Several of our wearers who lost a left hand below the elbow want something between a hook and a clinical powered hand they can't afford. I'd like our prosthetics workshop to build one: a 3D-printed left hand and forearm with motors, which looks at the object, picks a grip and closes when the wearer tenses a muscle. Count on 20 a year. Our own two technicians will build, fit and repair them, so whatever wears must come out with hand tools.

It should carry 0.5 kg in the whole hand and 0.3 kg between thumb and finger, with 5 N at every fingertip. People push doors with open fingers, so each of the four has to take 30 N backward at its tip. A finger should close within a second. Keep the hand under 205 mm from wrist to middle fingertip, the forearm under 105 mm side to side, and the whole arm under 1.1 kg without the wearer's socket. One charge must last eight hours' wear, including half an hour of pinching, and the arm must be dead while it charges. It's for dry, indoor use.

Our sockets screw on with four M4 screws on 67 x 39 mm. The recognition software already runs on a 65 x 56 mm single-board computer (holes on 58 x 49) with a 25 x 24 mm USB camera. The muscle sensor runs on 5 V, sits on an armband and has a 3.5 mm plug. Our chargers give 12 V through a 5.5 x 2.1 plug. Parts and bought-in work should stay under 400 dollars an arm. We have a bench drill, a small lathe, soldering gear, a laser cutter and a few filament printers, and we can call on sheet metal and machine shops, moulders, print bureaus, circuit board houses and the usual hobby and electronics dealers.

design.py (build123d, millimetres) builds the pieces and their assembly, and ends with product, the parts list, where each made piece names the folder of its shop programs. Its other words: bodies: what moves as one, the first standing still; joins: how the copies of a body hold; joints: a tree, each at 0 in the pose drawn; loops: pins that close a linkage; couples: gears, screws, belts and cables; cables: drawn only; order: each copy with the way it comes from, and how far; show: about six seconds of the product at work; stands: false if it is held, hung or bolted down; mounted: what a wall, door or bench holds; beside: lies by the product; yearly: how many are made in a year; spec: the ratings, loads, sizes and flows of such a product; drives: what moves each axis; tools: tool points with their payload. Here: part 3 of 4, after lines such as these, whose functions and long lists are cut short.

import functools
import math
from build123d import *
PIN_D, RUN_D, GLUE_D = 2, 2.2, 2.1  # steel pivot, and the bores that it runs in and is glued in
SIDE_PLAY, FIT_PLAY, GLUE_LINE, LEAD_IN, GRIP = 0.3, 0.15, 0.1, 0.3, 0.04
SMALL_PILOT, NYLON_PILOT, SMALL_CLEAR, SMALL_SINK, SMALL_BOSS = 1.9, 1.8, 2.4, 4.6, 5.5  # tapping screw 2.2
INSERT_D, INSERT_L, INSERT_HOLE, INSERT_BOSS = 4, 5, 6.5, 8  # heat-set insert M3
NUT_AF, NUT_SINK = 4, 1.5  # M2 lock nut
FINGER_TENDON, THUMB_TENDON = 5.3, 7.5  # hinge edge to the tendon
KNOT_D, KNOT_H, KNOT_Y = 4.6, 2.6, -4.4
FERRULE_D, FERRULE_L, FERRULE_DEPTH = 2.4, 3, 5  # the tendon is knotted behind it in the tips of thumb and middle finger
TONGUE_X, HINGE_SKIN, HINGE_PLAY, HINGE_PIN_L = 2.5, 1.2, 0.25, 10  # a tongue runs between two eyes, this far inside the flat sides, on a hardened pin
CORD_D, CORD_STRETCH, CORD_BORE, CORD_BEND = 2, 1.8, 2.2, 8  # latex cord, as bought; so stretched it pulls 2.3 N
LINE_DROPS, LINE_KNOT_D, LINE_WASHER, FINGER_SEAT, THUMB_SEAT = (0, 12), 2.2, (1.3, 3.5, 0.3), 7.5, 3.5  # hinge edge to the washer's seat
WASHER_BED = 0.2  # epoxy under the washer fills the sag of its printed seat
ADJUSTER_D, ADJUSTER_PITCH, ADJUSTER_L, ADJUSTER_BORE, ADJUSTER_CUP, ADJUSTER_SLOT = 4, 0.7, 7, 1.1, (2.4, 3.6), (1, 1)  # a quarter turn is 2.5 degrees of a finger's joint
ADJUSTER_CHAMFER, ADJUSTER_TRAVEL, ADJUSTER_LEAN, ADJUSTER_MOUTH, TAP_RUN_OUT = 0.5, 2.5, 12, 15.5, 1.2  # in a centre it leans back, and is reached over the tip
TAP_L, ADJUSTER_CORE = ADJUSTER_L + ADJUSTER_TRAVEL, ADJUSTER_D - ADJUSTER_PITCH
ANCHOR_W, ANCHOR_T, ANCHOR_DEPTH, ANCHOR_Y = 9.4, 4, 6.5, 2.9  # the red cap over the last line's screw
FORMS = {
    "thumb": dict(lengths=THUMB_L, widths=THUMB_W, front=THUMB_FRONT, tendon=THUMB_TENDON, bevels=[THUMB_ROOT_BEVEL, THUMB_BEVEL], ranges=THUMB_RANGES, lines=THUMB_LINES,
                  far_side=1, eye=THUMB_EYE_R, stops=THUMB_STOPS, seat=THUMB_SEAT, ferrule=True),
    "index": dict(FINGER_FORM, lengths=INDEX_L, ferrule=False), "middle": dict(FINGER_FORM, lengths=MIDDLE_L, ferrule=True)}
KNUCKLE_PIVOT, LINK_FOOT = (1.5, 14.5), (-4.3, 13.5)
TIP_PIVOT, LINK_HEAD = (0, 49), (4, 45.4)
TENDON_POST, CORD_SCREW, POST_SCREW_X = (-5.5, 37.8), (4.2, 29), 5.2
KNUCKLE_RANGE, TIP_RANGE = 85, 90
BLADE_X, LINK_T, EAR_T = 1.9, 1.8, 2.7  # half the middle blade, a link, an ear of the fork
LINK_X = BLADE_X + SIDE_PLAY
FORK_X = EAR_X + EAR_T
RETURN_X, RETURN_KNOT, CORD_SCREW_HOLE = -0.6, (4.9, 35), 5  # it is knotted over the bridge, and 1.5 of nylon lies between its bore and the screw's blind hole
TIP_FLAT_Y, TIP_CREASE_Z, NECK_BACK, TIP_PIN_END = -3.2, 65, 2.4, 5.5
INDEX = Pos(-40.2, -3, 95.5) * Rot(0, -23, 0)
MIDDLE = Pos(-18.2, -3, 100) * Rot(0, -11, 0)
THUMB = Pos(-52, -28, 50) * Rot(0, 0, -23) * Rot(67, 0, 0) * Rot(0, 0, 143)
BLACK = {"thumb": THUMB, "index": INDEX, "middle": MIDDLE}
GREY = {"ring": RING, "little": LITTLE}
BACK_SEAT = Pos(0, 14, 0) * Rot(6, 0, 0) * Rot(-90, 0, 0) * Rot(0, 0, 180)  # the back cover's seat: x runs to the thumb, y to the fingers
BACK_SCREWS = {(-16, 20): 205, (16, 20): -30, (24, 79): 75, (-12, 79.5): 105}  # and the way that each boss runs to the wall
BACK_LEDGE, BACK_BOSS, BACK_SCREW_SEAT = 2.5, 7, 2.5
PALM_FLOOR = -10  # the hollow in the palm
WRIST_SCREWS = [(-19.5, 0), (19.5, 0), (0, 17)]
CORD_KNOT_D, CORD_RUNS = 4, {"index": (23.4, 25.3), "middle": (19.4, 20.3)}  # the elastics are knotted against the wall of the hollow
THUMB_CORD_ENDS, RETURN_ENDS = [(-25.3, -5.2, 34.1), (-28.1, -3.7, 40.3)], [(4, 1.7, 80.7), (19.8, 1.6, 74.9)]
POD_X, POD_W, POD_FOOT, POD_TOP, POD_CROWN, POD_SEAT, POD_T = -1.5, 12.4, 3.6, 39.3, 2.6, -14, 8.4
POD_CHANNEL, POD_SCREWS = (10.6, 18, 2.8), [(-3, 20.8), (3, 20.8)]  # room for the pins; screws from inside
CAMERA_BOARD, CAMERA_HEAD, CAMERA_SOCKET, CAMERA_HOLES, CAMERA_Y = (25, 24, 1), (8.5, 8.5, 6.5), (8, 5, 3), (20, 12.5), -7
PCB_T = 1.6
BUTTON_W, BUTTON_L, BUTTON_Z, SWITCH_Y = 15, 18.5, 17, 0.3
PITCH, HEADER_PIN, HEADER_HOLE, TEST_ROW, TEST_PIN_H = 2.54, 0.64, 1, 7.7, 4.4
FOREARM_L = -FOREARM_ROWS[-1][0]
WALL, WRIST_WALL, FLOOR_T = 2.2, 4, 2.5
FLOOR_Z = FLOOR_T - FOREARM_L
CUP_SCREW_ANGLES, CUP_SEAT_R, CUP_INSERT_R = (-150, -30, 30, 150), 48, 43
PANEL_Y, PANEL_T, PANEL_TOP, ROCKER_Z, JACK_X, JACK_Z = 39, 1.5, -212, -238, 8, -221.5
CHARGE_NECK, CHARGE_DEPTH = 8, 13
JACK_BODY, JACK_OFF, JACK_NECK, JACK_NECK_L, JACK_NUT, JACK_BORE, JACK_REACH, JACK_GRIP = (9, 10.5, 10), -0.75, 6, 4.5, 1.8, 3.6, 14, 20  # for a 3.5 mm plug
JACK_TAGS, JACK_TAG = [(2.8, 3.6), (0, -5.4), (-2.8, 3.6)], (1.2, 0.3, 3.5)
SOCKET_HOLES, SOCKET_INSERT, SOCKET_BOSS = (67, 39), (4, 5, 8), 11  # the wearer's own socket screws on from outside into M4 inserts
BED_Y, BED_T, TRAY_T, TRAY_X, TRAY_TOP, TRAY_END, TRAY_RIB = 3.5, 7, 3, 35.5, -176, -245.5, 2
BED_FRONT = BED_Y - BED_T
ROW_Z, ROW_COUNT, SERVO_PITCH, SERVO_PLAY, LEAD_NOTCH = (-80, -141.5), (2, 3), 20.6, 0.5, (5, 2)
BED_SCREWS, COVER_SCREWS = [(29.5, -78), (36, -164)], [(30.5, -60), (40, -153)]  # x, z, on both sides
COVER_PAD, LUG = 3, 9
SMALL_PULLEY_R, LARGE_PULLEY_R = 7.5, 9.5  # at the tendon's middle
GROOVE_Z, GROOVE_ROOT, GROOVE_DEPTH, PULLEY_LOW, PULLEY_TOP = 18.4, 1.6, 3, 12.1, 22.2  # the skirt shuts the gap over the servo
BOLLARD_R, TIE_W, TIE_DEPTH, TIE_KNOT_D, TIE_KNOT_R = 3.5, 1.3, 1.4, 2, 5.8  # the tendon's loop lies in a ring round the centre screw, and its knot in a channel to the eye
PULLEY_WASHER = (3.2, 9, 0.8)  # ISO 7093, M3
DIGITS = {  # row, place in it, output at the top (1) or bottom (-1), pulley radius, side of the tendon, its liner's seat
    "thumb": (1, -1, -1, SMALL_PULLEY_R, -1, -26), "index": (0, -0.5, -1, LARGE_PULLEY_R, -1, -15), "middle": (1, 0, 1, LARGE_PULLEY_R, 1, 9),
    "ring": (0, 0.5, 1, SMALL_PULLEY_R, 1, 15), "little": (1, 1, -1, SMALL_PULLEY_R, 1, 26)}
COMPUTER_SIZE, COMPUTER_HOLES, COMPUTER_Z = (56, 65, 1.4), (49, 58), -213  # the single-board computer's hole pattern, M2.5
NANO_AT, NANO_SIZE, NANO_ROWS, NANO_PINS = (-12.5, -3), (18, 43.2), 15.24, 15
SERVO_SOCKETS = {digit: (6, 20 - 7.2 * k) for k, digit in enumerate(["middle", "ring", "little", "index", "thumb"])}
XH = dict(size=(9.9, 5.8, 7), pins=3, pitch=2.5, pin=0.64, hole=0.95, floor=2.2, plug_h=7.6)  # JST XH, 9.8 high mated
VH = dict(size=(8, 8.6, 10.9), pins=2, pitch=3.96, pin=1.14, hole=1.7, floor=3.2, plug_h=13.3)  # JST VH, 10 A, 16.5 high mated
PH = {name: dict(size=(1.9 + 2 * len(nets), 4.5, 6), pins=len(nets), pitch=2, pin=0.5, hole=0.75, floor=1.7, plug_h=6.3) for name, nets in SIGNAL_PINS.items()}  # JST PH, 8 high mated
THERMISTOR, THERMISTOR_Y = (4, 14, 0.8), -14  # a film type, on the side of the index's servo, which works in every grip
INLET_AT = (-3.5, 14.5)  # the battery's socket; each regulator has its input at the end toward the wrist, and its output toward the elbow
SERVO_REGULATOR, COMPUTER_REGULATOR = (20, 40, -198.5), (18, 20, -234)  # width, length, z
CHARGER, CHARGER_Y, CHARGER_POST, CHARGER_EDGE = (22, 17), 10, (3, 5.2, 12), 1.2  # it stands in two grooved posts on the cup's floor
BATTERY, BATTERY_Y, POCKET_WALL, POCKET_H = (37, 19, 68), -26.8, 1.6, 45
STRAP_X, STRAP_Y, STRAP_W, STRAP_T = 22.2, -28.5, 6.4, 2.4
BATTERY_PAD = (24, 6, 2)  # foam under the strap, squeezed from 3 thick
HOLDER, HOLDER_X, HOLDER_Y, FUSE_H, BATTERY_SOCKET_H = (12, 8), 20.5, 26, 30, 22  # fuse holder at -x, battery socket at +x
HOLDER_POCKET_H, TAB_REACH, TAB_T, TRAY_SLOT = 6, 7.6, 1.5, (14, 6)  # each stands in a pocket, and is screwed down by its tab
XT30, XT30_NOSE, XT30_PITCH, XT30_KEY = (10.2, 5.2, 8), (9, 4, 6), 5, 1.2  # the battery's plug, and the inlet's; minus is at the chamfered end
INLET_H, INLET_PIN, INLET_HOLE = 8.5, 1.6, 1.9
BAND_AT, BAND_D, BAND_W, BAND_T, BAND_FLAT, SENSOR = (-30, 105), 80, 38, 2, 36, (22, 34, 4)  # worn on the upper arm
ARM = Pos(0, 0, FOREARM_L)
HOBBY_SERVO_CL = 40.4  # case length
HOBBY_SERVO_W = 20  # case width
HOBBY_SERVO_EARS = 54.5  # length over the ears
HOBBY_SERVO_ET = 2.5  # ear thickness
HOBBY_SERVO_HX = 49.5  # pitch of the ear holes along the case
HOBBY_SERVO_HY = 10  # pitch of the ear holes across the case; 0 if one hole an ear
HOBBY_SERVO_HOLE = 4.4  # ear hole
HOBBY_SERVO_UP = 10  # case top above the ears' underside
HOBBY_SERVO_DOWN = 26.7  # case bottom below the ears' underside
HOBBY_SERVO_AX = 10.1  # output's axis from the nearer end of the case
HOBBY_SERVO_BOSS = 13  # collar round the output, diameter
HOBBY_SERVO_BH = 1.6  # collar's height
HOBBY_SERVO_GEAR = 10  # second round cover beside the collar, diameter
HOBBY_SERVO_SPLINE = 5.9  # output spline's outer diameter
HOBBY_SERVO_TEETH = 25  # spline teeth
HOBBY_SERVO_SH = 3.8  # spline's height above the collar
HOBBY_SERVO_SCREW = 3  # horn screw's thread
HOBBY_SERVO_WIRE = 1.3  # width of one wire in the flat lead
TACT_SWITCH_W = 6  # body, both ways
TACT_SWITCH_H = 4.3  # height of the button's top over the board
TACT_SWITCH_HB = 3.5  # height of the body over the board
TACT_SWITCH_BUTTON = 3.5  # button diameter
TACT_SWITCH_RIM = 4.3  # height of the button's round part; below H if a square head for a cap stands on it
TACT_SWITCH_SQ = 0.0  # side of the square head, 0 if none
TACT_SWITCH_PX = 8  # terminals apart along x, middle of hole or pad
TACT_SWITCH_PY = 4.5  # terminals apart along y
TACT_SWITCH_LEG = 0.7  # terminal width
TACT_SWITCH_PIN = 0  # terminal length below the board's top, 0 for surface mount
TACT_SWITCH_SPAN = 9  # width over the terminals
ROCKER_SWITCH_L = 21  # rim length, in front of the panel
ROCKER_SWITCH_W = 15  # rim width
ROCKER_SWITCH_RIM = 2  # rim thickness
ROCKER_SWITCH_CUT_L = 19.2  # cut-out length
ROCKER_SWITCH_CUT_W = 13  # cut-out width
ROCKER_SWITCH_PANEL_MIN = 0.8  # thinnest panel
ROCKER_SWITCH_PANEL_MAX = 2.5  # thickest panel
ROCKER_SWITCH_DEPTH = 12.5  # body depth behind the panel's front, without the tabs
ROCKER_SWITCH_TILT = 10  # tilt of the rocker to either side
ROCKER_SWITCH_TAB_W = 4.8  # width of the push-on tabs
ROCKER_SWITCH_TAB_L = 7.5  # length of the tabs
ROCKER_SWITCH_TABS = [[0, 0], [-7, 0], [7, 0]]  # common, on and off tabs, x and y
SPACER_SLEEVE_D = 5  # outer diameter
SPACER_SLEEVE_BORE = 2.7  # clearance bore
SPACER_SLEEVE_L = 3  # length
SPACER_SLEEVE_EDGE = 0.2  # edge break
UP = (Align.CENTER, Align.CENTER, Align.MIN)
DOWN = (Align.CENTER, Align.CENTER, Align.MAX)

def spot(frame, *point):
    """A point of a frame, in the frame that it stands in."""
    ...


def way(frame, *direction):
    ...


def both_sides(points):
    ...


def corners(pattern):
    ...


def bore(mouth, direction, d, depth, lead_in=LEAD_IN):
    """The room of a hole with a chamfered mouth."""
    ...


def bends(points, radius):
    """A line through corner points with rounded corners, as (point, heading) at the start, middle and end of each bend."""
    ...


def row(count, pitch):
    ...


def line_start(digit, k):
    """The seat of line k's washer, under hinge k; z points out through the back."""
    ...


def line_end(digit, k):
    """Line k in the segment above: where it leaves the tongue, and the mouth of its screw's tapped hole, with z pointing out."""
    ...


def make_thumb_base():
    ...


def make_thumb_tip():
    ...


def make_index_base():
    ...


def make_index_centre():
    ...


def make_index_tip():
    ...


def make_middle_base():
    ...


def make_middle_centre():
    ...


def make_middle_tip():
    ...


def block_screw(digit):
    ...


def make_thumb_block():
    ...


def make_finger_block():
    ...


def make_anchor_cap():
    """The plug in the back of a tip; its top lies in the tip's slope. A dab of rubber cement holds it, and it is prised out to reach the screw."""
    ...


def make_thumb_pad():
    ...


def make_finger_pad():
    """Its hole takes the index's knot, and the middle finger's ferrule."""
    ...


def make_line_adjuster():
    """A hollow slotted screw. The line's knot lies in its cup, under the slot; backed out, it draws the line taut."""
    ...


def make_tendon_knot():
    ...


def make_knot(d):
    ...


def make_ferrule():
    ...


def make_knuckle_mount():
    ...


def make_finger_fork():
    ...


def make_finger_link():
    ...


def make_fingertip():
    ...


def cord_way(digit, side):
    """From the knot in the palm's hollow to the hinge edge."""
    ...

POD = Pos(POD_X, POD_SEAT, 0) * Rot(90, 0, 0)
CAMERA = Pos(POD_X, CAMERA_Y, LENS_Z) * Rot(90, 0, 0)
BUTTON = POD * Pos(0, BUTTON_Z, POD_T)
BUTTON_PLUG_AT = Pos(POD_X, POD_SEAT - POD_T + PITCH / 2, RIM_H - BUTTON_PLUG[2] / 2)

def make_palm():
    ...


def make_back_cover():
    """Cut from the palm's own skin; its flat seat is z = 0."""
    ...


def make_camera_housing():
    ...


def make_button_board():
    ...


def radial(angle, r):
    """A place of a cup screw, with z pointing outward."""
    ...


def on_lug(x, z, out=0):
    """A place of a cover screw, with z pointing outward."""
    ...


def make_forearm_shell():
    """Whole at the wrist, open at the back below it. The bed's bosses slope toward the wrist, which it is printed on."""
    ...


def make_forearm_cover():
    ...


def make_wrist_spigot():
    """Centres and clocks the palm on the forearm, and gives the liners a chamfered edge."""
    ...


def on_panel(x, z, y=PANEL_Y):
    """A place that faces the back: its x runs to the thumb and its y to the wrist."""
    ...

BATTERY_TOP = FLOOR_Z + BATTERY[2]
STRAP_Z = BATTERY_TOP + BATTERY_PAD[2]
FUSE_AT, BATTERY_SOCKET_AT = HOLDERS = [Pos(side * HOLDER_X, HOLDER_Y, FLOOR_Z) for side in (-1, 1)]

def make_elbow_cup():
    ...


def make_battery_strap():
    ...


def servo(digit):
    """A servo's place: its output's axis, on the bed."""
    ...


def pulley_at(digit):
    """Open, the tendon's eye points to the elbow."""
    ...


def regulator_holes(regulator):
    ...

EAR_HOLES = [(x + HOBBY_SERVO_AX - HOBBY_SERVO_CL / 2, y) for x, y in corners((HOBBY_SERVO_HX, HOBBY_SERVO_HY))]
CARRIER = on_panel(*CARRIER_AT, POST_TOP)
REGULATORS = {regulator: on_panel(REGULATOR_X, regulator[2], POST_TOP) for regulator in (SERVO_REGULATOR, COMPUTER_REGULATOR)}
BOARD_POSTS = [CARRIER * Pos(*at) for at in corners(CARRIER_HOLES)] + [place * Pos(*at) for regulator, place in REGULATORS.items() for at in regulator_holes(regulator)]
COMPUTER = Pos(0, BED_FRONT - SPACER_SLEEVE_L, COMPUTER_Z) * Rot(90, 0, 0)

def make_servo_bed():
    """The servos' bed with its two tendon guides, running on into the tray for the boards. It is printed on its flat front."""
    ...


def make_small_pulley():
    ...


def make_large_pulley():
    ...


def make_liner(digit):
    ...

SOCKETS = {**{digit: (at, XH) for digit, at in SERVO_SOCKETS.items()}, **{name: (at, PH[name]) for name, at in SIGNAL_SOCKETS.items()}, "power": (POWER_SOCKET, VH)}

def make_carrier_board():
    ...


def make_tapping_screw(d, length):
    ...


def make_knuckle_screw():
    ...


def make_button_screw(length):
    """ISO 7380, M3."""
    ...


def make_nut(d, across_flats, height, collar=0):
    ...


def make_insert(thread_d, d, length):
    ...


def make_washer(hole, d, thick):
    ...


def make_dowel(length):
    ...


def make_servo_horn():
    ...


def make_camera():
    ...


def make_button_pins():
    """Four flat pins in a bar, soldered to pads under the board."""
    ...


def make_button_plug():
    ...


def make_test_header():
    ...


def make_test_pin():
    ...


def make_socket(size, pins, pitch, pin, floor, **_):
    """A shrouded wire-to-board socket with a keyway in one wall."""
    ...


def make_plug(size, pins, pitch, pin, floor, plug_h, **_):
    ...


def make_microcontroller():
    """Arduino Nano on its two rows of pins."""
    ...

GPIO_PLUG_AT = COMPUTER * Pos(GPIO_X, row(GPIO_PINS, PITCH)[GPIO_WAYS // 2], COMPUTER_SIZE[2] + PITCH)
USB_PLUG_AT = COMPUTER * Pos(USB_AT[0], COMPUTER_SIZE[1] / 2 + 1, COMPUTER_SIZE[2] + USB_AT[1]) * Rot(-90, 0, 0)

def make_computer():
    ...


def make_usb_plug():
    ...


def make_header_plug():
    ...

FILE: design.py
def make_regulator(regulator, inlet=False):
    width, length, _ = regulator
    with BuildPart() as module:
        with BuildSketch():
            RectangleRounded(width, length, 1)
            with Locations(*regulator_holes(regulator)):
                Circle(SMALL_CLEAR / 2, mode=Mode.SUBTRACT)
        extrude(amount=PCB_T)
        coil = length / 3.5
        Box(coil, coil, PCB_T + coil / 2, align=UP)
        with Locations(*[(side * coil / 3.5, -length / 4) if inlet else (0, side * length / 4) for side in (-1, 1)]):  # capacitors
            Cylinder(coil / 4, PCB_T + coil / 2, align=UP)
        if inlet:
            with Locations(*[(INLET_AT[0] + x, INLET_AT[1]) for x in row(2, XT30_PITCH)]):
                Hole(INLET_HOLE / 2)
    return module.part


def make_charger():
    with BuildPart() as module:
        Box(*CHARGER, PCB_T, align=UP)
        with Locations((-3.5, -1, PCB_T)):  # coil
            Box(7, 7, 3.5, align=UP)
        with Locations((4.5, -1, PCB_T)):  # controller
            Box(4, 4, 1, align=UP)
    return module.part


def make_battery():
    with BuildPart() as pack:
        with BuildSketch():
            SlotOverall(*BATTERY[:2])
        extrude(amount=BATTERY[2])
        fillet(pack.edges().filter_by(Axis.Z, reverse=True), 1.5)
    return pack.part


def make_battery_pad():
    with BuildPart() as pad:
        Box(*BATTERY_PAD, align=UP)
    return pad.part


def tabbed_holder(height):
    """A moulded body with a screw tab on its front."""
    with BuildPart() as holder:
        Box(*HOLDER, height, align=UP)
        chamfer(holder.edges().group_by(Axis.Z)[-1], 0.5)
        with BuildSketch(Plane.XY.offset(HOLDER_POCKET_H)):
            SlotCenterPoint((0, -TAB_REACH / 2), (0, -TAB_REACH), SMALL_BOSS)
            with Locations((0, -TAB_REACH)):
                Circle(SMALL_CLEAR / 2, mode=Mode.SUBTRACT)
        extrude(amount=TAB_T)
    return holder.part


def make_fuse_holder():
    return tabbed_holder(FUSE_H)


def xt30_nose(grow):
    """Keyed by two chamfers at one end."""
    with BuildPart() as nose:
        Box(XT30_NOSE[0] + grow, XT30_NOSE[1] + grow, XT30_NOSE[2], align=DOWN)
        chamfer(nose.edges().filter_by(Axis.Z).group_by(Axis.X)[0], XT30_KEY)
    return nose.part


def make_battery_socket():
    with BuildPart() as socket:
        add(tabbed_holder(BATTERY_SOCKET_H))
        add(Pos(0, 0, BATTERY_SOCKET_H) * xt30_nose(0), mode=Mode.SUBTRACT)
    return socket.part


def make_battery_plug():
    with BuildPart() as plug:
        Box(*XT30, align=UP)
        add(xt30_nose(GRIP))
    return plug.part


def make_inlet_socket():
    with BuildPart() as socket:
        Box(*XT30[:2], INLET_H, align=UP)
        add(Pos(0, 0, INLET_H) * xt30_nose(0), mode=Mode.SUBTRACT)
        with GridLocations(XT30_PITCH, 0, 2, 1):
            Cylinder(INLET_PIN / 2, PCB_T + 1, align=DOWN)
    return socket.part


def make_thermistor():
    with BuildPart() as film:
        with BuildSketch():
            RectangleRounded(*THERMISTOR[:2], 1)
        extrude(amount=THERMISTOR[2])
    return film.part


def make_charge_socket():
    """Panel socket for a 5.5 x 2.1 barrel plug."""
    with BuildPart() as socket:
        Cylinder(5, 2, align=UP)
        Cylinder(CHARGE_NECK / 2, 8, align=DOWN)
        Cylinder(3.25, CHARGE_DEPTH, align=DOWN)
        with BuildSketch(Plane.XY.offset(2)):
            Circle(2.8)
            Circle(1, mode=Mode.SUBTRACT)
        extrude(amount=-10, mode=Mode.SUBTRACT)
    return socket.part


def make_sensor_jack():
    with BuildPart() as jack:
        with Locations((0, JACK_OFF)):
            Box(*JACK_BODY, align=DOWN)
        Cylinder(JACK_NECK / 2, JACK_NECK_L, align=UP)
        add(bore((0, 0, JACK_NECK_L), (0, 0, -1), JACK_BORE, JACK_REACH), mode=Mode.SUBTRACT)
        with Locations(*[(*at, -JACK_BODY[2]) for at in JACK_TAGS]):
            Box(*JACK_TAG, align=DOWN)
    return jack.part


def make_sensor_plug():
    """A 3.5 mm jack plug."""
    with BuildPart() as plug:
        Cylinder((JACK_BORE + GRIP) / 2, JACK_REACH, align=DOWN)
        chamfer(plug.edges().group_by(Axis.Z)[0], 0.8)
        Cone(4, 2.5, JACK_GRIP, align=UP)
    return plug.part


def make_armband():
    with BuildPart() as band:
        with BuildSketch():
            Circle(BAND_D / 2)
            Rectangle(BAND_D, 2 * BAND_FLAT, mode=Mode.INTERSECT)
            with BuildSketch(mode=Mode.SUBTRACT):
                Circle(BAND_D / 2 - BAND_T)
                Rectangle(BAND_D, 2 * (BAND_FLAT - BAND_T), mode=Mode.INTERSECT)
        extrude(amount=BAND_W)
    return band.part


def make_muscle_sensor():
    """Its back lies on the band, and three electrodes face the skin."""
    with BuildPart() as sensor:
        with BuildSketch():
            RectangleRounded(*SENSOR[:2], 2)
        extrude(amount=SENSOR[2])
        with Locations((0, 0, SENSOR[2])):
            with GridLocations(0, SENSOR[1] / 3, 1, 3):
                Box(SENSOR[0] / 2, SENSOR[1] / 7, 1, align=UP)
    return sensor.part

def make_hobby_servo_case():
    mid = HOBBY_SERVO_AX - HOBBY_SERVO_CL / 2
    with BuildPart() as case:
        with Locations((mid, 0, (HOBBY_SERVO_UP - HOBBY_SERVO_DOWN) / 2)):
            Box(HOBBY_SERVO_CL, HOBBY_SERVO_W, HOBBY_SERVO_UP + HOBBY_SERVO_DOWN)
        fillet(case.edges().filter_by(Axis.Z), HOBBY_SERVO_W * 0.05)
        for z in (HOBBY_SERVO_UP - 0.28 * (HOBBY_SERVO_UP + HOBBY_SERVO_DOWN) * 0.5, 0.25 * HOBBY_SERVO_UP - 0.75 * HOBBY_SERVO_DOWN):  # seams between lid, middle and floor
            with BuildSketch(Plane.XY.offset(z)):
                with Locations((mid, 0)):
                    Rectangle(HOBBY_SERVO_CL + 1, HOBBY_SERVO_W + 1)
                    Rectangle(HOBBY_SERVO_CL - 0.5, HOBBY_SERVO_W - 0.5, mode=Mode.SUBTRACT)
            extrude(amount=0.25, mode=Mode.SUBTRACT)
        with BuildSketch():
            with Locations((mid, 0)):
                RectangleRounded(HOBBY_SERVO_EARS, HOBBY_SERVO_W, HOBBY_SERVO_W * 0.08)
                with Locations(*[(x, y) for x in (-HOBBY_SERVO_HX / 2, HOBBY_SERVO_HX / 2) for y in (-HOBBY_SERVO_HY / 2, HOBBY_SERVO_HY / 2)]):
                    Circle(HOBBY_SERVO_HOLE / 2, mode=Mode.SUBTRACT)
        extrude(amount=HOBBY_SERVO_ET)
        with Locations((0, 0, HOBBY_SERVO_UP + HOBBY_SERVO_BH / 2)):
            Cylinder(HOBBY_SERVO_BOSS / 2, HOBBY_SERVO_BH)
        with Locations((-HOBBY_SERVO_BOSS / 2 - HOBBY_SERVO_GEAR * 0.15, 0, HOBBY_SERVO_UP + HOBBY_SERVO_BH / 2)):
            Cylinder(HOBBY_SERVO_GEAR / 2, HOBBY_SERVO_BH)
        with Locations((0, 0, HOBBY_SERVO_UP + HOBBY_SERVO_BH)):
            Hole(HOBBY_SERVO_SPLINE / 2 + 0.2, 2)
        with Locations((HOBBY_SERVO_AX, 0, 4 - HOBBY_SERVO_DOWN)):
            Box(3, 3 * HOBBY_SERVO_WIRE + 0.6, HOBBY_SERVO_WIRE + 0.6, mode=Mode.SUBTRACT)  # where the lead comes out
    return case.part


def make_hobby_servo_output():
    low, top = HOBBY_SERVO_UP + HOBBY_SERVO_BH - 2, HOBBY_SERVO_UP + HOBBY_SERVO_BH + HOBBY_SERVO_SH
    with BuildPart() as output:
        with Locations((0, 0, (low + top) / 2)):
            Cylinder(HOBBY_SERVO_SPLINE / 2, top - low)
        with Locations((0, 0, top - HOBBY_SERVO_SH / 2 + 0.2)):
            with PolarLocations(HOBBY_SERVO_SPLINE / 2, HOBBY_SERVO_TEETH):
                Box(0.1 * HOBBY_SERVO_SPLINE, 1.3 * HOBBY_SERVO_SPLINE / HOBBY_SERVO_TEETH, HOBBY_SERVO_SH - 0.4, mode=Mode.SUBTRACT)  # between the teeth
        with Locations((0, 0, top)):
            Hole(HOBBY_SERVO_SCREW / 2, HOBBY_SERVO_SH + 1)
    return output.part


def make_tact_switch_body():
    side, pin = TACT_SWITCH_W / 2, TACT_SWITCH_PX / 2
    leg = [(side - 0.3, 1), (side - 0.3, 1.3), (side + 0.7, 1.3), (side + 0.7, 0.3), (TACT_SWITCH_SPAN / 2, 0.3), (TACT_SWITCH_SPAN / 2, 0), (side + 0.4, 0), (side + 0.4, 1)]
    if TACT_SWITCH_PIN:  # kinked, so that it holds in the board until it is soldered
        leg = [(side - 0.3, 1), (side - 0.3, 1.3), (pin + 0.15, 1.3), (pin + 0.15, 0), (TACT_SWITCH_SPAN / 2, -1), (pin + 0.15, -2), (pin + 0.1, -TACT_SWITCH_PIN),
               (pin - 0.1, -TACT_SWITCH_PIN), (pin - 0.15, -2), (TACT_SWITCH_SPAN / 2 - 0.3, -1), (pin - 0.15, 0), (pin - 0.15, 1)]
    with BuildPart() as body:
        with Locations((0, 0, (TACT_SWITCH_HB - 0.4) / 2)):
            Box(TACT_SWITCH_W, TACT_SWITCH_W, TACT_SWITCH_HB - 0.4)
        with Locations((0, 0, TACT_SWITCH_HB - 0.2)):
            Box(TACT_SWITCH_W - 0.3, TACT_SWITCH_W - 0.3, 0.4)  # the steel cover
        with Locations(*[(s * 0.38 * TACT_SWITCH_W, t * 0.38 * TACT_SWITCH_W, TACT_SWITCH_HB + 0.1) for s in (-1, 1) for t in (-1, 1)]):
            Cylinder(0.07 * TACT_SWITCH_W, 0.2)  # the pegs that rivet it on
        with Locations((0, 0, TACT_SWITCH_HB)):
            Cylinder(TACT_SWITCH_BUTTON / 2 + 0.1, 2.6, mode=Mode.SUBTRACT)
        for y in (-TACT_SWITCH_PY / 2, TACT_SWITCH_PY / 2):
            with BuildSketch(Plane.XZ.offset(y)):
                with BuildLine():
                    Polyline(*leg, close=True)
                make_face()
                mirror(about=Plane.YZ)
            extrude(amount=TACT_SWITCH_LEG / 2, both=True)
    return body.part


def make_tact_switch_button():
    with BuildPart() as button:
        with Locations((0, 0, TACT_SWITCH_HB - 0.8)):
            Cylinder(TACT_SWITCH_BUTTON / 2, TACT_SWITCH_RIM - TACT_SWITCH_HB + 0.8, align=(Align.CENTER, Align.CENTER, Align.MIN))
        chamfer(button.faces().sort_by(Axis.Z)[-1].edges(), 0.15)
        if TACT_SWITCH_SQ:
            with Locations((0, 0, (TACT_SWITCH_RIM + TACT_SWITCH_H) / 2)):
                Box(TACT_SWITCH_SQ, TACT_SWITCH_SQ, TACT_SWITCH_H - TACT_SWITCH_RIM)  # a cap presses onto it
    return button.part


def make_rocker_switch_housing():
    with BuildPart() as housing:
        with Locations((0, 0, ROCKER_SWITCH_RIM / 2)):
            Box(ROCKER_SWITCH_L, ROCKER_SWITCH_W, ROCKER_SWITCH_RIM)
        fillet(housing.edges().filter_by(Axis.Z), 1)
        chamfer(housing.faces().sort_by(Axis.Z)[-1].edges(), 0.5)
        with Locations((0, 0, -ROCKER_SWITCH_DEPTH / 2)):
            Box(ROCKER_SWITCH_CUT_L - 0.3, ROCKER_SWITCH_CUT_W - 0.3, ROCKER_SWITCH_DEPTH)
        with BuildSketch(Plane.XZ):  # snap wedges at both ends; their slopes take every panel thickness
            end = ROCKER_SWITCH_CUT_L / 2 - 0.2
            Polygon((end, -ROCKER_SWITCH_PANEL_MIN), (end + 0.75, -ROCKER_SWITCH_PANEL_MAX - 0.4), (end, -ROCKER_SWITCH_DEPTH * 0.65), align=None)
            mirror(about=Plane.YZ)
        extrude(amount=ROCKER_SWITCH_CUT_W * 0.22, both=True)
        with Locations((0, 0, -2.5 - ROCKER_SWITCH_L / 10)):  # well for the rocker
            Box(ROCKER_SWITCH_CUT_L - 2.3, ROCKER_SWITCH_CUT_W - 1.7, ROCKER_SWITCH_L, align=(Align.CENTER, Align.CENTER, Align.MIN), mode=Mode.SUBTRACT)
        with Locations(Location((0, 0, ROCKER_SWITCH_RIM / 2), (90, 0, 0))):
            Cylinder(0.65, ROCKER_SWITCH_CUT_W - 0.8, mode=Mode.SUBTRACT)  # the rocker's pivots snap in here
        with Locations(*[(x, y, -ROCKER_SWITCH_DEPTH - ROCKER_SWITCH_TAB_L / 2) for x, y in ROCKER_SWITCH_TABS]):
            Box(0.8, ROCKER_SWITCH_TAB_W, ROCKER_SWITCH_TAB_L)
        with Locations(*[Location((x, y, -ROCKER_SWITCH_DEPTH - ROCKER_SWITCH_TAB_L * 0.6), (0, 90, 0)) for x, y in ROCKER_SWITCH_TABS]):
            Cylinder(ROCKER_SWITCH_TAB_W / 7, 2, mode=Mode.SUBTRACT)
    return housing.part


def make_rocker_switch_rocker():
    r, slope = ROCKER_SWITCH_CUT_L / 2 - 1.3, math.tan(math.radians(ROCKER_SWITCH_TILT))
    top = ROCKER_SWITCH_RIM / 2 + 0.3  # height of the V's bottom above the pivot
    with BuildPart() as level:
        with BuildSketch(Plane.XZ):
            Circle(r)
            Polygon((0, top), (r, top + r * slope), (r, -2), (-r, -2), (-r, top + r * slope), align=None, mode=Mode.INTERSECT)
        extrude(amount=ROCKER_SWITCH_CUT_W / 2 - 1, both=True)
        with Locations(Location((0, 0, 0), (90, 0, 0))):
            Cylinder(0.6, ROCKER_SWITCH_CUT_W - 0.9)
        with BuildSketch(Plane(Location((0.55 * r, 0, top + 0.55 * r * slope), (0, -ROCKER_SWITCH_TILT, 0)))):
            Rectangle(r * 0.4, 0.6)  # I: on
        extrude(amount=-0.2, mode=Mode.SUBTRACT)
        with BuildSketch(Plane(Location((-0.55 * r, 0, top + 0.55 * r * slope), (0, ROCKER_SWITCH_TILT, 0)))):
            Circle(r * 0.2)  # O: off
            Circle(r * 0.2 - 0.5, mode=Mode.SUBTRACT)
        extrude(amount=-0.2, mode=Mode.SUBTRACT)
    with BuildPart() as rocker:
        with Locations(Location((0, 0, ROCKER_SWITCH_RIM / 2), (0, -ROCKER_SWITCH_TILT, 0))):
            add(level.part)
    return rocker.part


def make_spacer_sleeve_sleeve():
    with BuildPart() as sleeve:
        Cylinder(SPACER_SLEEVE_D / 2, SPACER_SLEEVE_L, align=(Align.CENTER, Align.CENTER, Align.MIN))
        chamfer(sleeve.edges().filter_by(GeomType.CIRCLE), SPACER_SLEEVE_EDGE)
        Cylinder(SPACER_SLEEVE_BORE / 2, SPACER_SLEEVE_L, align=(Align.CENTER, Align.CENTER, Align.MIN), mode=Mode.SUBTRACT)
    return sleeve.part


# ---------------------------------------------------------------- Places
HINGES = {digit: [frame * Pos(0, 0, sum(FORMS[digit]["lengths"][:k])) for k in range(len(FORMS[digit]["lengths"]))] for digit, frame in BLACK.items()}
TIPS = {digit: frame * Pos(0, 0, sum(FORMS[digit]["lengths"])) for digit, frame in BLACK.items()}
ALONG_X = Rot(0, 90, 0)
LINK_SIDES = [Location(Plane.YZ.offset(LINK_X)), Location(Plane.YZ.offset(-LINK_X - LINK_T))]
BUTTON_TOP = BUTTON * Pos(0, 0, PCB_T)
BUTTON_SWITCH = BUTTON_TOP * Pos(0, SWITCH_Y) * Rot(0, 0, 90)
CARRIER_TOP = CARRIER * Pos(0, 0, PCB_T)
ROCKER, JACK, CHARGE = on_panel(0, ROCKER_Z), on_panel(JACK_X, JACK_Z, PANEL_Y - PANEL_T), on_panel(-JACK_X, JACK_Z)
INLET = REGULATORS[SERVO_REGULATOR] * Pos(*INLET_AT, PCB_T)
SOCKET_AT = {name: CARRIER_TOP * Pos(*at) for name, (at, _) in SOCKETS.items()}
PLUG_AT = {name: SOCKET_AT[name] * Pos(0, 0, kind["floor"]) for name, (_, kind) in SOCKETS.items()}
THERMISTOR_AT = Location(Plane((servo("index").position.X - HOBBY_SERVO_W / 2, THERMISTOR_Y, ROW_Z[0]), x_dir=(0, 1, 0), z_dir=(-1, 0, 0)))
CHARGER_AT = on_panel(0, FLOOR_Z + CHARGER[1] / 2, CHARGER_Y)
BATTERY_PLUG_AT = BATTERY_SOCKET_AT * Pos(0, 0, BATTERY_SOCKET_H)
BAND = Pos(*BAND_AT, -FOREARM_L)
SENSOR_AT = BAND * on_panel(0, BAND_W / 2, BAND_T - BAND_FLAT)
FLIP = Rot(180, 0, 0)
TIE_KNOTS = [pulley_at(digit) * Pos(TIE_KNOT_R, 0, PULLEY_TOP - TIE_DEPTH + TIE_KNOT_D / 2) for digit in DIGITS]
ANCHORS = {digit: tip * Pos(0, ANCHOR_Y, -ANCHOR_DEPTH) for digit, tip in TIPS.items()}
LINES = [(digit, k) for digit in BLACK for k in range(len(FORMS[digit]["lines"]))]
CORD_KNOTS = [cord_way(digit, side)[0] for digit in BLACK for side in (-1, 1)] + RETURN_ENDS + [spot(frame, RETURN_X, *RETURN_KNOT) for frame in GREY.values()]
FERRULES = [TIPS[digit] * Pos(0, -y, -FERRULE_DEPTH) for digit, y in (("thumb", THUMB_TENDON), ("middle", FINGER_TENDON))]
SMALL_PULLEYS = [digit for digit in DIGITS if DIGITS[digit][3] == SMALL_PULLEY_R]
LARGE_PULLEYS = [digit for digit in DIGITS if digit not in SMALL_PULLEYS]


def line_washer(digit, k):
    return HINGES[digit][k] * line_start(digit, k) * Pos(0, 0, WASHER_BED)


def line_adjuster(digit, k):
    """In the middle of its travel."""
    return HINGES[digit][k + 1] * line_end(digit, k)[1] * Pos(0, 0, -ADJUSTER_TRAVEL / 2)


def line_knots(digit, k):
    r = LINE_KNOT_D / 2
    return [spot(line_washer(digit, k), 0, 0, LINE_WASHER[2] + math.sqrt(r ** 2 - (LINE_WASHER[0] / 2) ** 2)),
            spot(line_adjuster(digit, k), 0, 0, math.sqrt(r ** 2 - (ADJUSTER_BORE / 2) ** 2) - ADJUSTER_CUP[1])]


if __name__ == "__main__":
    mount, fork, link, fingertip = make_knuckle_mount(), make_finger_fork(), make_finger_link(), make_fingertip()
    finger_block, anchor_cap, ferrule, link_pin, hinge_pin, tip_pin = make_finger_block(), make_anchor_cap(), make_ferrule(), make_dowel(8), make_dowel(HINGE_PIN_L), make_dowel(12)
    knuckle_screw, lock_nut, insert, spacer = make_knuckle_screw(), make_nut(PIN_D, NUT_AF, 1.6, 0.6), make_insert(3, INSERT_D, INSERT_L), make_spacer_sleeve_sleeve()
    case, output, horn, small_pulley, large_pulley = make_hobby_servo_case(), make_hobby_servo_output(), make_servo_horn(), make_small_pulley(), make_large_pulley()
    lead_socket, lead_plug, test_pin = make_socket(**XH), make_plug(**XH), make_test_pin()
    cord_knot, line_knot, tie_knot = make_knot(CORD_KNOT_D), make_knot(LINE_KNOT_D), make_knot(TIE_KNOT_D)
    adjuster, seat_washer, pulley_washer = make_line_adjuster(), make_washer(*LINE_WASHER), make_washer(*PULLEY_WASHER)
    pair_socket, pair_plug, finger_pad = make_socket(**PH["button"]), make_plug(**PH["button"]), make_finger_pad()
    assembly = Compound(children=[
        ARM * make_forearm_shell(),  # Forearm shell-1
        ARM * make_forearm_cover(),  # Forearm cover-1
        ARM * make_elbow_cup(),  # Elbow cup-1
        ARM * make_wrist_spigot(),  # Wrist spigot-1
        ARM * make_palm(),  # Palm-1
        ARM * BACK_SEAT * make_back_cover(),  # Back cover-1
        *[ARM * BACK_SEAT * Pos(*at, BACK_SCREW_SEAT) * make_tapping_screw(2.2, 9.5) for at in BACK_SCREWS],  # Back screw
        *[ARM * Pos(*at) * FLIP * insert for at in WRIST_SCREWS],  # Wrist insert
        *[ARM * Pos(*at, -WRIST_WALL) * FLIP * make_button_screw(8) for at in WRIST_SCREWS],  # Wrist screw
        ARM * HINGES["thumb"][0] * make_thumb_base(),  # Thumb base-1
        ARM * HINGES["thumb"][1] * make_thumb_tip(),  # Thumb tip-1
        ARM * HINGES["index"][0] * make_index_base(),  # Index base-1
        ARM * HINGES["index"][1] * make_index_centre(),  # Index centre-1
        ARM * HINGES["index"][2] * make_index_tip(),  # Index tip-1
        ARM * HINGES["middle"][0] * make_middle_base(),  # Middle base-1
        ARM * HINGES["middle"][1] * make_middle_centre(),  # Middle centre-1
        ARM * HINGES["middle"][2] * make_middle_tip(),  # Middle tip-1
        ARM * THUMB * make_thumb_block(),  # Thumb block-1
        *[ARM * frame * finger_block for frame in (INDEX, MIDDLE)],  # Finger block
        *[ARM * frame * block_screw(digit) * make_tapping_screw(2.2, 9.5) for digit, frame in BLACK.items()],  # Block screw
        *[ARM * hinge * Pos(-HINGE_PIN_L / 2, 0) * ALONG_X * hinge_pin for digit in BLACK for hinge in HINGES[digit]],  # Hinge pin
        *[ARM * line_washer(*line) * seat_washer for line in LINES],  # Line washer
        *[ARM * line_adjuster(*line) * adjuster for line in LINES],  # Line adjuster
        *[ARM * place * anchor_cap for place in ANCHORS.values()],  # Anchor cap
        ARM * TIPS["thumb"] * make_thumb_pad(),  # Thumb pad-1
        *[ARM * TIPS[digit] * finger_pad for digit in ("index", "middle")],  # Finger pad
        ARM * TIPS["index"] * Pos(0, KNOT_Y) * make_tendon_knot(),  # Tendon knot-1
        *[ARM * Pos(end) * line_knot for line in LINES for end in line_knots(*line)],  # Line knot
        *[ARM * Pos(end) * cord_knot for end in CORD_KNOTS],  # Cord knot
        *[ARM * place * ferrule for place in FERRULES],  # Ferrule
        *[ARM * frame * mount for frame in GREY.values()],  # Knuckle mount
        *[ARM * frame * fork for frame in GREY.values()],  # Finger fork
        *[ARM * frame * fingertip for frame in GREY.values()],  # Fingertip
        *[ARM * frame * side * link for frame in GREY.values() for side in LINK_SIDES],  # Finger link
        *[ARM * frame * Pos(-LINK_X - LINK_T, *eye) * ALONG_X * link_pin for frame in GREY.values() for eye in (LINK_FOOT, LINK_HEAD)],  # Link pin
        *[ARM * frame * Pos(TIP_PIN_END - 12, *TIP_PIVOT) * ALONG_X * tip_pin for frame in GREY.values()],  # Tip pin
        *[ARM * frame * Pos(FORK_X, *KNUCKLE_PIVOT) * ALONG_X * knuckle_screw for frame in GREY.values()],  # Knuckle screw
        *[ARM * frame * Pos(NUT_SINK - FORK_X, *KNUCKLE_PIVOT) * ALONG_X * FLIP * lock_nut for frame in GREY.values()],  # Knuckle nut
        *[ARM * frame * Pos(POST_SCREW_X, *TENDON_POST) * ALONG_X * make_tapping_screw(2.2, 9.5) for frame in GREY.values()],  # Post screw
        *[ARM * frame * Pos(FORK_X, *CORD_SCREW) * ALONG_X * make_tapping_screw(2.2, 4.5) for frame in GREY.values()],  # Cord screw
        ARM * POD * make_camera_housing(),  # Camera housing-1
        *[ARM * POD * Pos(*at, POD_SEAT - PALM_FLOOR) * FLIP * make_tapping_screw(2.2, 9.5) for at in POD_SCREWS],  # Housing screw
        ARM * CAMERA * make_camera(),  # Camera-1
        *[ARM * CAMERA * Pos(*at, -CAMERA_BOARD[2]) * FLIP * make_tapping_screw(2.2, 6.5) for at in corners(CAMERA_HOLES)],  # Camera screw
        ARM * BUTTON * make_button_board(),  # Button board-1
        ARM * BUTTON_SWITCH * make_tact_switch_body(),  # Button body-1
        ARM * BUTTON_SWITCH * make_tact_switch_button(),  # Button-1
        ARM * BUTTON * make_button_pins(),  # Button pins-1
        ARM * BUTTON_PLUG_AT * make_button_plug(),  # Button plug-1
        ARM * BUTTON_TOP * Pos(0, TEST_ROW) * make_test_header(),  # Test header-1
        *[ARM * BUTTON_TOP * Pos(x, TEST_ROW) * test_pin for x in row(3, PITCH)],  # Test pin
        ARM * make_servo_bed(),  # Servo bed-1
        *[ARM * on_panel(x, z, BED_FRONT) * insert for x, z in both_sides(BED_SCREWS)],  # Bed insert
        *[ARM * on_panel(x, z, BED_Y) * make_button_screw(12) for x, z in both_sides(BED_SCREWS)],  # Bed screw
        *[ARM * on_lug(x, z) * insert for x, z in both_sides(COVER_SCREWS)],  # Cover insert
        *[ARM * on_lug(x, z, COVER_PAD) * make_button_screw(8) for x, z in both_sides(COVER_SCREWS)],  # Cover screw
        *[ARM * radial(angle, CUP_INSERT_R) * insert for angle in CUP_SCREW_ANGLES],  # Cup insert
        *[ARM * radial(angle, CUP_SEAT_R) * make_button_screw(10) for angle in CUP_SCREW_ANGLES],  # Cup screw
        *[ARM * servo(digit) * case for digit in DIGITS],  # Servo case
        *[ARM * servo(digit) * output for digit in DIGITS],  # Servo output
        *[ARM * servo(digit) * horn for digit in DIGITS],  # Servo horn
        *[ARM * servo(digit) * Pos(*at, HOBBY_SERVO_ET) * make_tapping_screw(2.9, 9.5) for digit in DIGITS for at in EAR_HOLES],  # Servo screw
        *[ARM * pulley_at(digit) * small_pulley for digit in SMALL_PULLEYS],  # Small pulley
        *[ARM * pulley_at(digit) * large_pulley for digit in LARGE_PULLEYS],  # Large pulley
        *[ARM * place * tie_knot for place in TIE_KNOTS],  # Pulley knot
        *[ARM * servo(digit) * Pos(0, 0, PULLEY_TOP) * pulley_washer for digit in DIGITS],  # Pulley washer
        *[ARM * servo(digit) * Pos(0, 0, PULLEY_TOP + PULLEY_WASHER[2]) * make_button_screw(12) for digit in DIGITS],  # Pulley screw
        ARM * THERMISTOR_AT * make_thermistor(),  # Thermistor-1
        ARM * make_liner("thumb"),  # Thumb liner-1
        ARM * make_liner("index"),  # Index liner-1
        ARM * make_liner("middle"),  # Middle liner-1
        ARM * make_liner("ring"),  # Ring liner-1
        ARM * make_liner("little"),  # Little liner-1
        ARM * CARRIER * make_carrier_board(),  # Carrier board-1
        ARM * CARRIER_TOP * Pos(*NANO_AT) * make_microcontroller(),  # Microcontroller-1
        *[ARM * SOCKET_AT[digit] * lead_socket for digit in SERVO_SOCKETS],  # Lead socket
        *[ARM * PLUG_AT[digit] * lead_plug for digit in SERVO_SOCKETS],  # Lead plug
        *[ARM * SOCKET_AT[name] * pair_socket for name in ("button", "heat")],  # Pair socket
        *[ARM * PLUG_AT[name] * pair_plug for name in ("button", "heat")],  # Pair plug
        ARM * SOCKET_AT["muscle"] * make_socket(**PH["muscle"]),  # Muscle socket-1
        ARM * PLUG_AT["muscle"] * make_plug(**PH["muscle"]),  # Muscle plug-1
        ARM * SOCKET_AT["serial"] * make_socket(**PH["serial"]),  # Serial socket-1
        ARM * PLUG_AT["serial"] * make_plug(**PH["serial"]),  # Serial plug-1
        ARM * SOCKET_AT["power"] * make_socket(**VH),  # Power socket-1
        ARM * PLUG_AT["power"] * make_plug(**VH),  # Power plug-1
        ARM * INLET * make_inlet_socket(),  # Inlet socket-1
        ARM * INLET * Pos(0, 0, INLET_H) * make_battery_plug(),  # Inlet plug-1
        ARM * REGULATORS[SERVO_REGULATOR] * make_regulator(SERVO_REGULATOR, inlet=True),  # Servo regulator-1
        ARM * REGULATORS[COMPUTER_REGULATOR] * make_regulator(COMPUTER_REGULATOR),  # Computer regulator-1
        *[ARM * post * Pos(0, 0, PCB_T) * make_tapping_screw(2.2, 6.5) for post in BOARD_POSTS],  # Board screw
        ARM * COMPUTER * make_computer(),  # Computer-1
        *[ARM * COMPUTER * Pos(*at, -SPACER_SLEEVE_L) * spacer for at in corners(COMPUTER_HOLES)],  # Spacer
        *[ARM * COMPUTER * Pos(*at, COMPUTER_SIZE[2]) * make_tapping_screw(2.2, 9.5) for at in corners(COMPUTER_HOLES)],  # Computer screw
        ARM * USB_PLUG_AT * make_usb_plug(),  # USB plug-1
        ARM * GPIO_PLUG_AT * make_header_plug(),  # Header plug-1
        ARM * Pos(0, BATTERY_Y, FLOOR_Z) * make_battery(),  # Battery-1
        ARM * Pos(0, STRAP_Y, BATTERY_TOP) * make_battery_pad(),  # Battery pad-1
        ARM * Pos(0, STRAP_Y, STRAP_Z) * make_battery_strap(),  # Battery strap-1
        *[ARM * Pos(x, STRAP_Y, STRAP_Z + STRAP_T) * make_tapping_screw(2.9, 9.5) for x in (-STRAP_X, STRAP_X)],  # Strap screw
        ARM * CHARGER_AT * make_charger(),  # Charger-1
        ARM * FUSE_AT * make_fuse_holder(),  # Fuse holder-1
        ARM * BATTERY_SOCKET_AT * make_battery_socket(),  # Battery socket-1
        ARM * BATTERY_PLUG_AT * make_battery_plug(),  # Battery plug-1
        *[ARM * place * Pos(0, -TAB_REACH, HOLDER_POCKET_H + TAB_T) * make_tapping_screw(2.2, 6.5) for place in HOLDERS],  # Holder screw
        *[ARM * Pos(*at, -FOREARM_L) * FLIP * make_insert(*SOCKET_INSERT) for at in corners(SOCKET_HOLES)],  # Socket insert
        ARM * ROCKER * make_rocker_switch_housing(),  # Power switch-1
        ARM * ROCKER * make_rocker_switch_rocker(),  # Rocker-1
        ARM * JACK * make_sensor_jack(),  # Sensor jack-1
        ARM * JACK * Pos(0, 0, PANEL_T) * make_nut(JACK_NECK, 8, JACK_NUT),  # Jack nut-1
        ARM * CHARGE * make_charge_socket(),  # Charge socket-1
        ARM * CHARGE * Pos(0, 0, -PANEL_T) * FLIP * make_nut(CHARGE_NECK, 13, 4),  # Charge nut-1
        ARM * JACK * Pos(0, 0, JACK_NECK_L) * make_sensor_plug(),  # Sensor plug-1
        ARM * BAND * make_armband(),  # Armband-1
        ARM * SENSOR_AT * make_muscle_sensor(),  # Muscle sensor-1
    ])


# ---------------------------------------------------------------- Product
def world(frame, *point):
    return [round(v, 3) for v in spot(ARM * frame, *(point or (0, 0, 0)))]


def toward(frame, *direction):
    return [round(v, 5) for v in way(frame, *direction)]

def copies(name, count, first=1):
    return [f"{name}-{k}" for k in range(first, first + count)]


def put(names, direction=None, travel=15):
    names = [names] if isinstance(names, str) else names
    return {"put": names, "from": direction, "travel": travel} if direction else {"put": names}


def made(names, material, finish):
    return {name: {"folder": name.lower().replace(" ", "_"), "material": material, "finish": finish} for name in names}


def bought(what, material, finish, grams, **more):
    return {"bought": what, "material": material, "finish": finish, "grams": grams, **more}


def standard(what, *names):
    return {name: {"bought": what} for name in names}


def thread(male, d, pitch, z0, z1):
    return [{"male": male, "d": d, "pitch": pitch, "from": [0, 0, z0], "to": [0, 0, z1]}]


GREY_PLA, GREY_NYLON, BLACK_PRINT, RED_PLA = "#989b9c plastic", "#74777e plastic", "#2b2b2b plastic", "#dc2440 plastic"
SERVO = "hobby servo standard 60 g, digital, 270 deg, 2 N m"
TACT = "tactile switch 6 x 6 x 4.3, surface mount, 1.6 N"
SWITCH = "rectangular rocker switch 21 x 15, cut-out 19.2 x 13, 1-pole changeover, 10 A"
HEADER = "header strip, 3 pins at 2.54, cut short"
SEGMENTS = {"thumb": ["Thumb base", "Thumb tip"], "index": ["Index base", "Index centre", "Index tip"], "middle": ["Middle base", "Middle centre", "Middle tip"]}
JOINTS = {"thumb": ["thumb base", "thumb end"], "index": ["index knuckle", "index centre", "index end"], "middle": ["middle knuckle", "middle centre", "middle end"]}
BLOCKS = {"thumb": "Thumb block-1", "index": "Finger block-1", "middle": "Finger block-2"}
TIP_PADS = {"thumb": "Thumb pad-1", "index": "Finger pad-1", "middle": "Finger pad-2"}
HINGE_PINS = {"thumb": copies("Hinge pin", 2), "index": copies("Hinge pin", 3, 3), "middle": copies("Hinge pin", 3, 6)}
LINE_KNOTS = {line: copies("Line knot", 2, 2 * n + 1) for n, line in enumerate(LINES)}
CARRIER_PLUGS = {f"{name} plug-{k}": f"{name} socket-{k}" for name, count in (("Lead", len(SERVO_SOCKETS)), ("Pair", 2), ("Muscle", 1), ("Serial", 1), ("Power", 1)) for k in range(1, count + 1)}
TENDON_ENDS = {"thumb": "Ferrule-1", "index": "Tendon knot-1", "middle": "Ferrule-2"}
PULLEYS = {digit: f"{name} pulley-{k}" for name, digits in (("Small", SMALL_PULLEYS), ("Large", LARGE_PULLEYS)) for k, digit in enumerate(digits, 1)}
LINERS = [f"{digit.title()} liner" for digit in DIGITS]
LEADING = {**{digit: (JOINTS[digit][0], FORMS[digit]["ranges"][0]) for digit in BLACK}, **{digit: (f"{digit} knuckle", KNUCKLE_RANGE) for digit in GREY}}
STALL, STALL_AMPS, SERVO_SPEED = 1.76, 2.3, 330  # the servo at 6 V: N m; A; degrees a second. It bears a third of that steadily
EFFICIENCY = 0.65  # what liners and bores leave of its pull
FITTED_CORD_D = round(CORD_D / math.sqrt(CORD_STRETCH), 1)
SERVO_CORES, CORE_COLOURS = ("brown", "red", "orange"), {"GND": "black", "SENSOR_5V": "red", "+3V3": "orange", "COMPUTER_TX": "yellow"}
TO_HAND, TO_ELBOW, BACK, FRONT = [0, 0, 1], [0, 0, -1], [0, 1, 0], [0, -1, 0]

pieces = {
    **made(["Palm", "Back cover"], "PLA", GREY_PLA),
    **made(["Knuckle mount", "Finger fork", "Finger link", "Fingertip"], "PA12", GREY_NYLON),
    **made([*sum(SEGMENTS.values(), []), "Thumb block", "Finger block"], "PETG", BLACK_PRINT),  # it gives at a notch, where PLA cracks
    **made(["Thumb pad", "Finger pad"], "TPU rubber", "black rubber"),
    **made(["Camera housing"], "PLA", BLACK_PRINT),
    **made(["Forearm shell", "Forearm cover", "Elbow cup", "Anchor cap"], "PLA", RED_PLA),
    **made(["Line adjuster"], "brass C360", "brass"),
    **made(["Servo bed", "Small pulley", "Large pulley", "Wrist spigot", "Battery strap"], "PETG", "white plastic"),
    **made(["Button board"], "FR4", "black plastic"),
    **made(["Carrier board"], "FR4", "green plastic"),
    **standard("TAPPING 2.2x4.5", "Cord screw"),
    **standard("TAPPING 2.2x6.5", "Camera screw", "Board screw", "Holder screw"),
    **standard("TAPPING 2.2x9.5", "Back screw", "Block screw", "Post screw", "Housing screw", "Computer screw"),
    **standard("TAPPING 2.9x9.5", "Servo screw", "Strap screw"),
    **standard("ISO7380 M3x8", "Wrist screw", "Cover screw"),
    **standard("ISO7380 M3x10", "Cup screw"),
    **standard("ISO7380 M3x12", "Bed screw", "Pulley screw"),  # the last with thread locker
    **standard("INSERT M3x5", "Wrist insert", "Bed insert", "Cover insert", "Cup insert"),
    **standard("INSERT M4x8", "Socket insert"),
    **standard("ISO7045 M2x16", "Knuckle screw"),
    **standard("ISO10511 M2", "Knuckle nut"),  # drawn up until the fork just swings freely
    **standard("ISO2338 2x8", "Link pin"),
    **standard("ISO2338 2x12", "Tip pin"),
    **standard("JACK 5.5x2.1", "Charge socket"),
    **standard("ISO4035 M8x1", "Charge nut"),
    **{name: bought(f"Bowden sheath 2 x 1, close-wound steel lined with PTFE, capped, for the {digit}", "stainless steel 304", "stainless steel", 2.4, flexible=True) for name, digit in zip(LINERS, DIGITS)},
    "Hinge pin": bought("hardened dowel pin 2 m6 x 10, steel, ISO 8734", "hardened steel, 60 HRC", "ground steel", 0.25),
    "Line washer": bought("flat washer M1.2, 1.3 x 3.5 x 0.3", "stainless steel 304", "stainless steel", 0.02),
    "Pulley washer": bought("large or penny washer ISO7093 M3, 9 x 0.8, zinc steel", "mild steel", "zinc steel", 0.35),
    "Tendon knot": bought("stopper knot in braided UHMWPE line 0.6, its tail melted", "HDPE", "white plastic", 0.02),
    "Line knot": bought("stopper knot in braided UHMWPE line 0.8, its tail melted, bedded at 200 N", "HDPE", "black plastic", 0.01),
    "Pulley knot": bought("double figure-eight loop knot in braided UHMWPE line 0.6, its tail melted", "HDPE", "white plastic", 0.01),
    "Cord knot": bought("knot in latex cord 2", "rubber", "black rubber", 0.04),
    "Ferrule": bought("ferrule 2.4 x 3, bore 0.7", "brass", "brass", 0.1),
    "Servo case": bought(SERVO, "pa6, glass-filled", "black plastic", 58.8),
    "Servo output": bought(SERVO, "brass", "brass", 1.2, threads=thread(False, HOBBY_SERVO_SCREW, 0.5, 15.4, 10.6)),
    "Servo horn": bought("cross horn, 25 teeth, clipped to 14", "pom", "white plastic", 0.3),
    "Camera": bought("USB camera module 25 x 24, 5 V 0.6 W", "FR4", "#585c60 plastic", 3),
    "Button body": bought(TACT, "pa6", "nickel", 0.25),
    "Button": bought(TACT, "pom", "black plastic", 0.025),
    "Button pins": bought("angled header strip, 4 pins at 2.54, surface mount", "brass", "copper", 0.4),
    "Button plug": bought("crimp housing, 4 ways at 2.54", "PBT", "black plastic", 0.4),
    "Test header": bought(HEADER, "PBT", "black plastic", 0.07),
    "Test pin": bought(HEADER, "brass", "tinned", 0.02),
    "Microcontroller": bought("Arduino Nano, 5 V 0.2 W", "FR4", "blue paint", 7),
    "Computer": bought("single-board computer 65 x 56 with radio, 5 V 2.5 W", "FR4", "green paint", 29),
    "Spacer": bought("round spacer M2.5 x 3, bore 2.7, outside 5, nylon", "pa66", "white plastic", 0.05),
    "Lead socket": bought("JST XH socket, 3 ways, 3 A", "pa66", "white plastic", 0.3),
    "Lead plug": bought("JST XH plug, 3 ways, 3 A", "pa66", "white plastic", 0.3),
    **{f"{name} {half}": bought(f"JST PH {half}, {PH[of]['pins']} ways, 2 A", "pa66", "white plastic", 0.15)
       for name, of in (("Pair", "button"), ("Muscle", "muscle"), ("Serial", "serial")) for half in ("socket", "plug")},
    "Thermistor": bought("film thermistor NTC 10k, B 3950, with leads", "PET", "yellow plastic", 0.1),
    "Inlet socket": bought("XT30 socket for a board, upright, 15 A", "pa66", "yellow plastic", 1),
    "Inlet plug": bought("XT30 plug, 15 A", "pa66", "yellow plastic", 1),
    "Power socket": bought("JST VH socket, 2 ways, 10 A", "pa66", "white plastic", 0.7),
    "Power plug": bought("JST VH plug, 2 ways, 10 A", "pa66", "white plastic", 0.7),
    "USB plug": bought("angled USB A plug", "PVC", "black plastic", 4),
    "Header plug": bought("keyed socket strip, 2 x 5 ways at 2.54, one way blanked", "PBT", "black plastic", 0.43),
    "Servo regulator": bought("step-down regulator module 6 V 10 A, 15 A peak", "FR4", "blue paint", 10),
    "Computer regulator": bought("step-down regulator module 5 V 3 A", "FR4", "blue paint", 3),
    "Battery": bought("lithium-ion pack 7.4 V 2600 mAh, 10 A, 20 A peak, with protection board and a thermistor that cuts it off", "lithium cells", "blue plastic", 98),
    "Charger": bought("lithium charger module, 2 cells, 12 to 24 V in, 8.4 V 1 A out, with input diode and fuse", "FR4", "blue paint", 3),
    "Battery pad": bought("self-adhesive foam tape 6 x 3, cut to 24", "foam", "black rubber", 0.05),
    "Battery plug": bought("XT30 plug, 15 A", "pa66", "yellow plastic", 1),
    "Battery socket": bought("XT30 socket with screw tab, 15 A", "pa66", "yellow plastic", 2.5),
    "Fuse holder": bought("in-line holder with screw tab, and mini blade fuse 10 A", "PVC", "black plastic", 5),
    "Power switch": bought(SWITCH, "pa66", "black plastic", 3),
    "Rocker": bought(SWITCH, "pa66", "black plastic", 1),
    "Sensor jack": bought("audio jack socket 3.5 mm, stereo, panel", "pa6", "black plastic", 1.2, threads=thread(True, JACK_NECK, 0.5, 0, JACK_NECK_L)),
    "Jack nut": bought("jack nut M6 x 0.5", "brass", "nickel", 0.4, threads=thread(False, JACK_NECK, 0.5, 0, JACK_NUT)),
    "Sensor plug": bought("moulded plug 3.5 mm, 3 poles", "PVC", "black plastic", 3),
    "Armband": bought("elastic armband 38 wide", "fabric", "black fabric", 10),
    "Muscle sensor": bought("dry-electrode muscle sensor 22 x 34, 5 V 10 mA", "FR4", "red paint", 6),
}

pieces["Line adjuster"]["threads"] = thread(True, ADJUSTER_D, ADJUSTER_PITCH, -ADJUSTER_L, 0)
for digit_name, number in LINES:
    tapped = line_end(digit_name, number)[1]
    pieces[SEGMENTS[digit_name][number + 1]]["threads"] = [
        {"male": False, "d": ADJUSTER_D, "pitch": ADJUSTER_PITCH, "from": [round(v, 3) for v in tapped.position], "to": [round(v, 3) for v in spot(tapped, 0, 0, -TAP_L)]}]

bodies, joints, couples, loops, drives, tools, cables = {"arm": ["Forearm shell-1"]}, [], [], [], [], [], []
joins = [
    ["Wrist spigot-1", "Forearm shell-1", "glue"], ["Button board-1", "Camera housing-1", "glue"], ["Button plug-1", "Button pins-1", "press"],
    *[[name, "Button board-1", "solder"] for name in ["Button body-1", "Button pins-1", *copies("Test pin", 3)]],
    *[[name, "Carrier board-1", "solder"] for name in ["Microcontroller-1", *CARRIER_PLUGS.values()]],
    *[[plug, socket, "press"] for plug, socket in CARRIER_PLUGS.items()],
    *[[name, host, "press"] for kind, count, host in (("Wrist", 3, "Palm-1"), ("Bed", 4, "Forearm shell-1"), ("Cover", 4, "Servo bed-1"), ("Cup", 4, "Elbow cup-1"), ("Socket", 4, "Elbow cup-1"))
      for name in copies(f"{kind} insert", count)],
    ["Inlet plug-1", "Inlet socket-1", "press"], ["Inlet socket-1", "Servo regulator-1", "solder"], ["Thermistor-1", "Servo case-2", "glue"],
    ["Battery plug-1", "Battery socket-1", "press"], ["Battery pad-1", "Battery strap-1", "glue"], ["Charger-1", "Elbow cup-1", "glue"],
    ["USB plug-1", "Computer-1", "press"], ["Header plug-1", "Computer-1", "press"],
    ["Sensor plug-1", "Sensor jack-1", "press"], ["Power switch-1", "Elbow cup-1", "snap"],
    ["Muscle sensor-1", "Armband-1", "sew"], *[[name, "Test header-1", "press"] for name in copies("Test pin", 3)],
]


def hinge(name, on, moves, frame, point=(0, 0), **more):
    joints.append({"name": name, "type": "hinge", "on": on, "moves": moves, "at": world(frame, 0, *point), "axis": toward(frame, 1, 0, 0), **more})


def stations(body, frame, points, radius=1):
    return [[body, world(frame, *point), toward(frame, *heading)] for point, heading in bends(points, radius)]
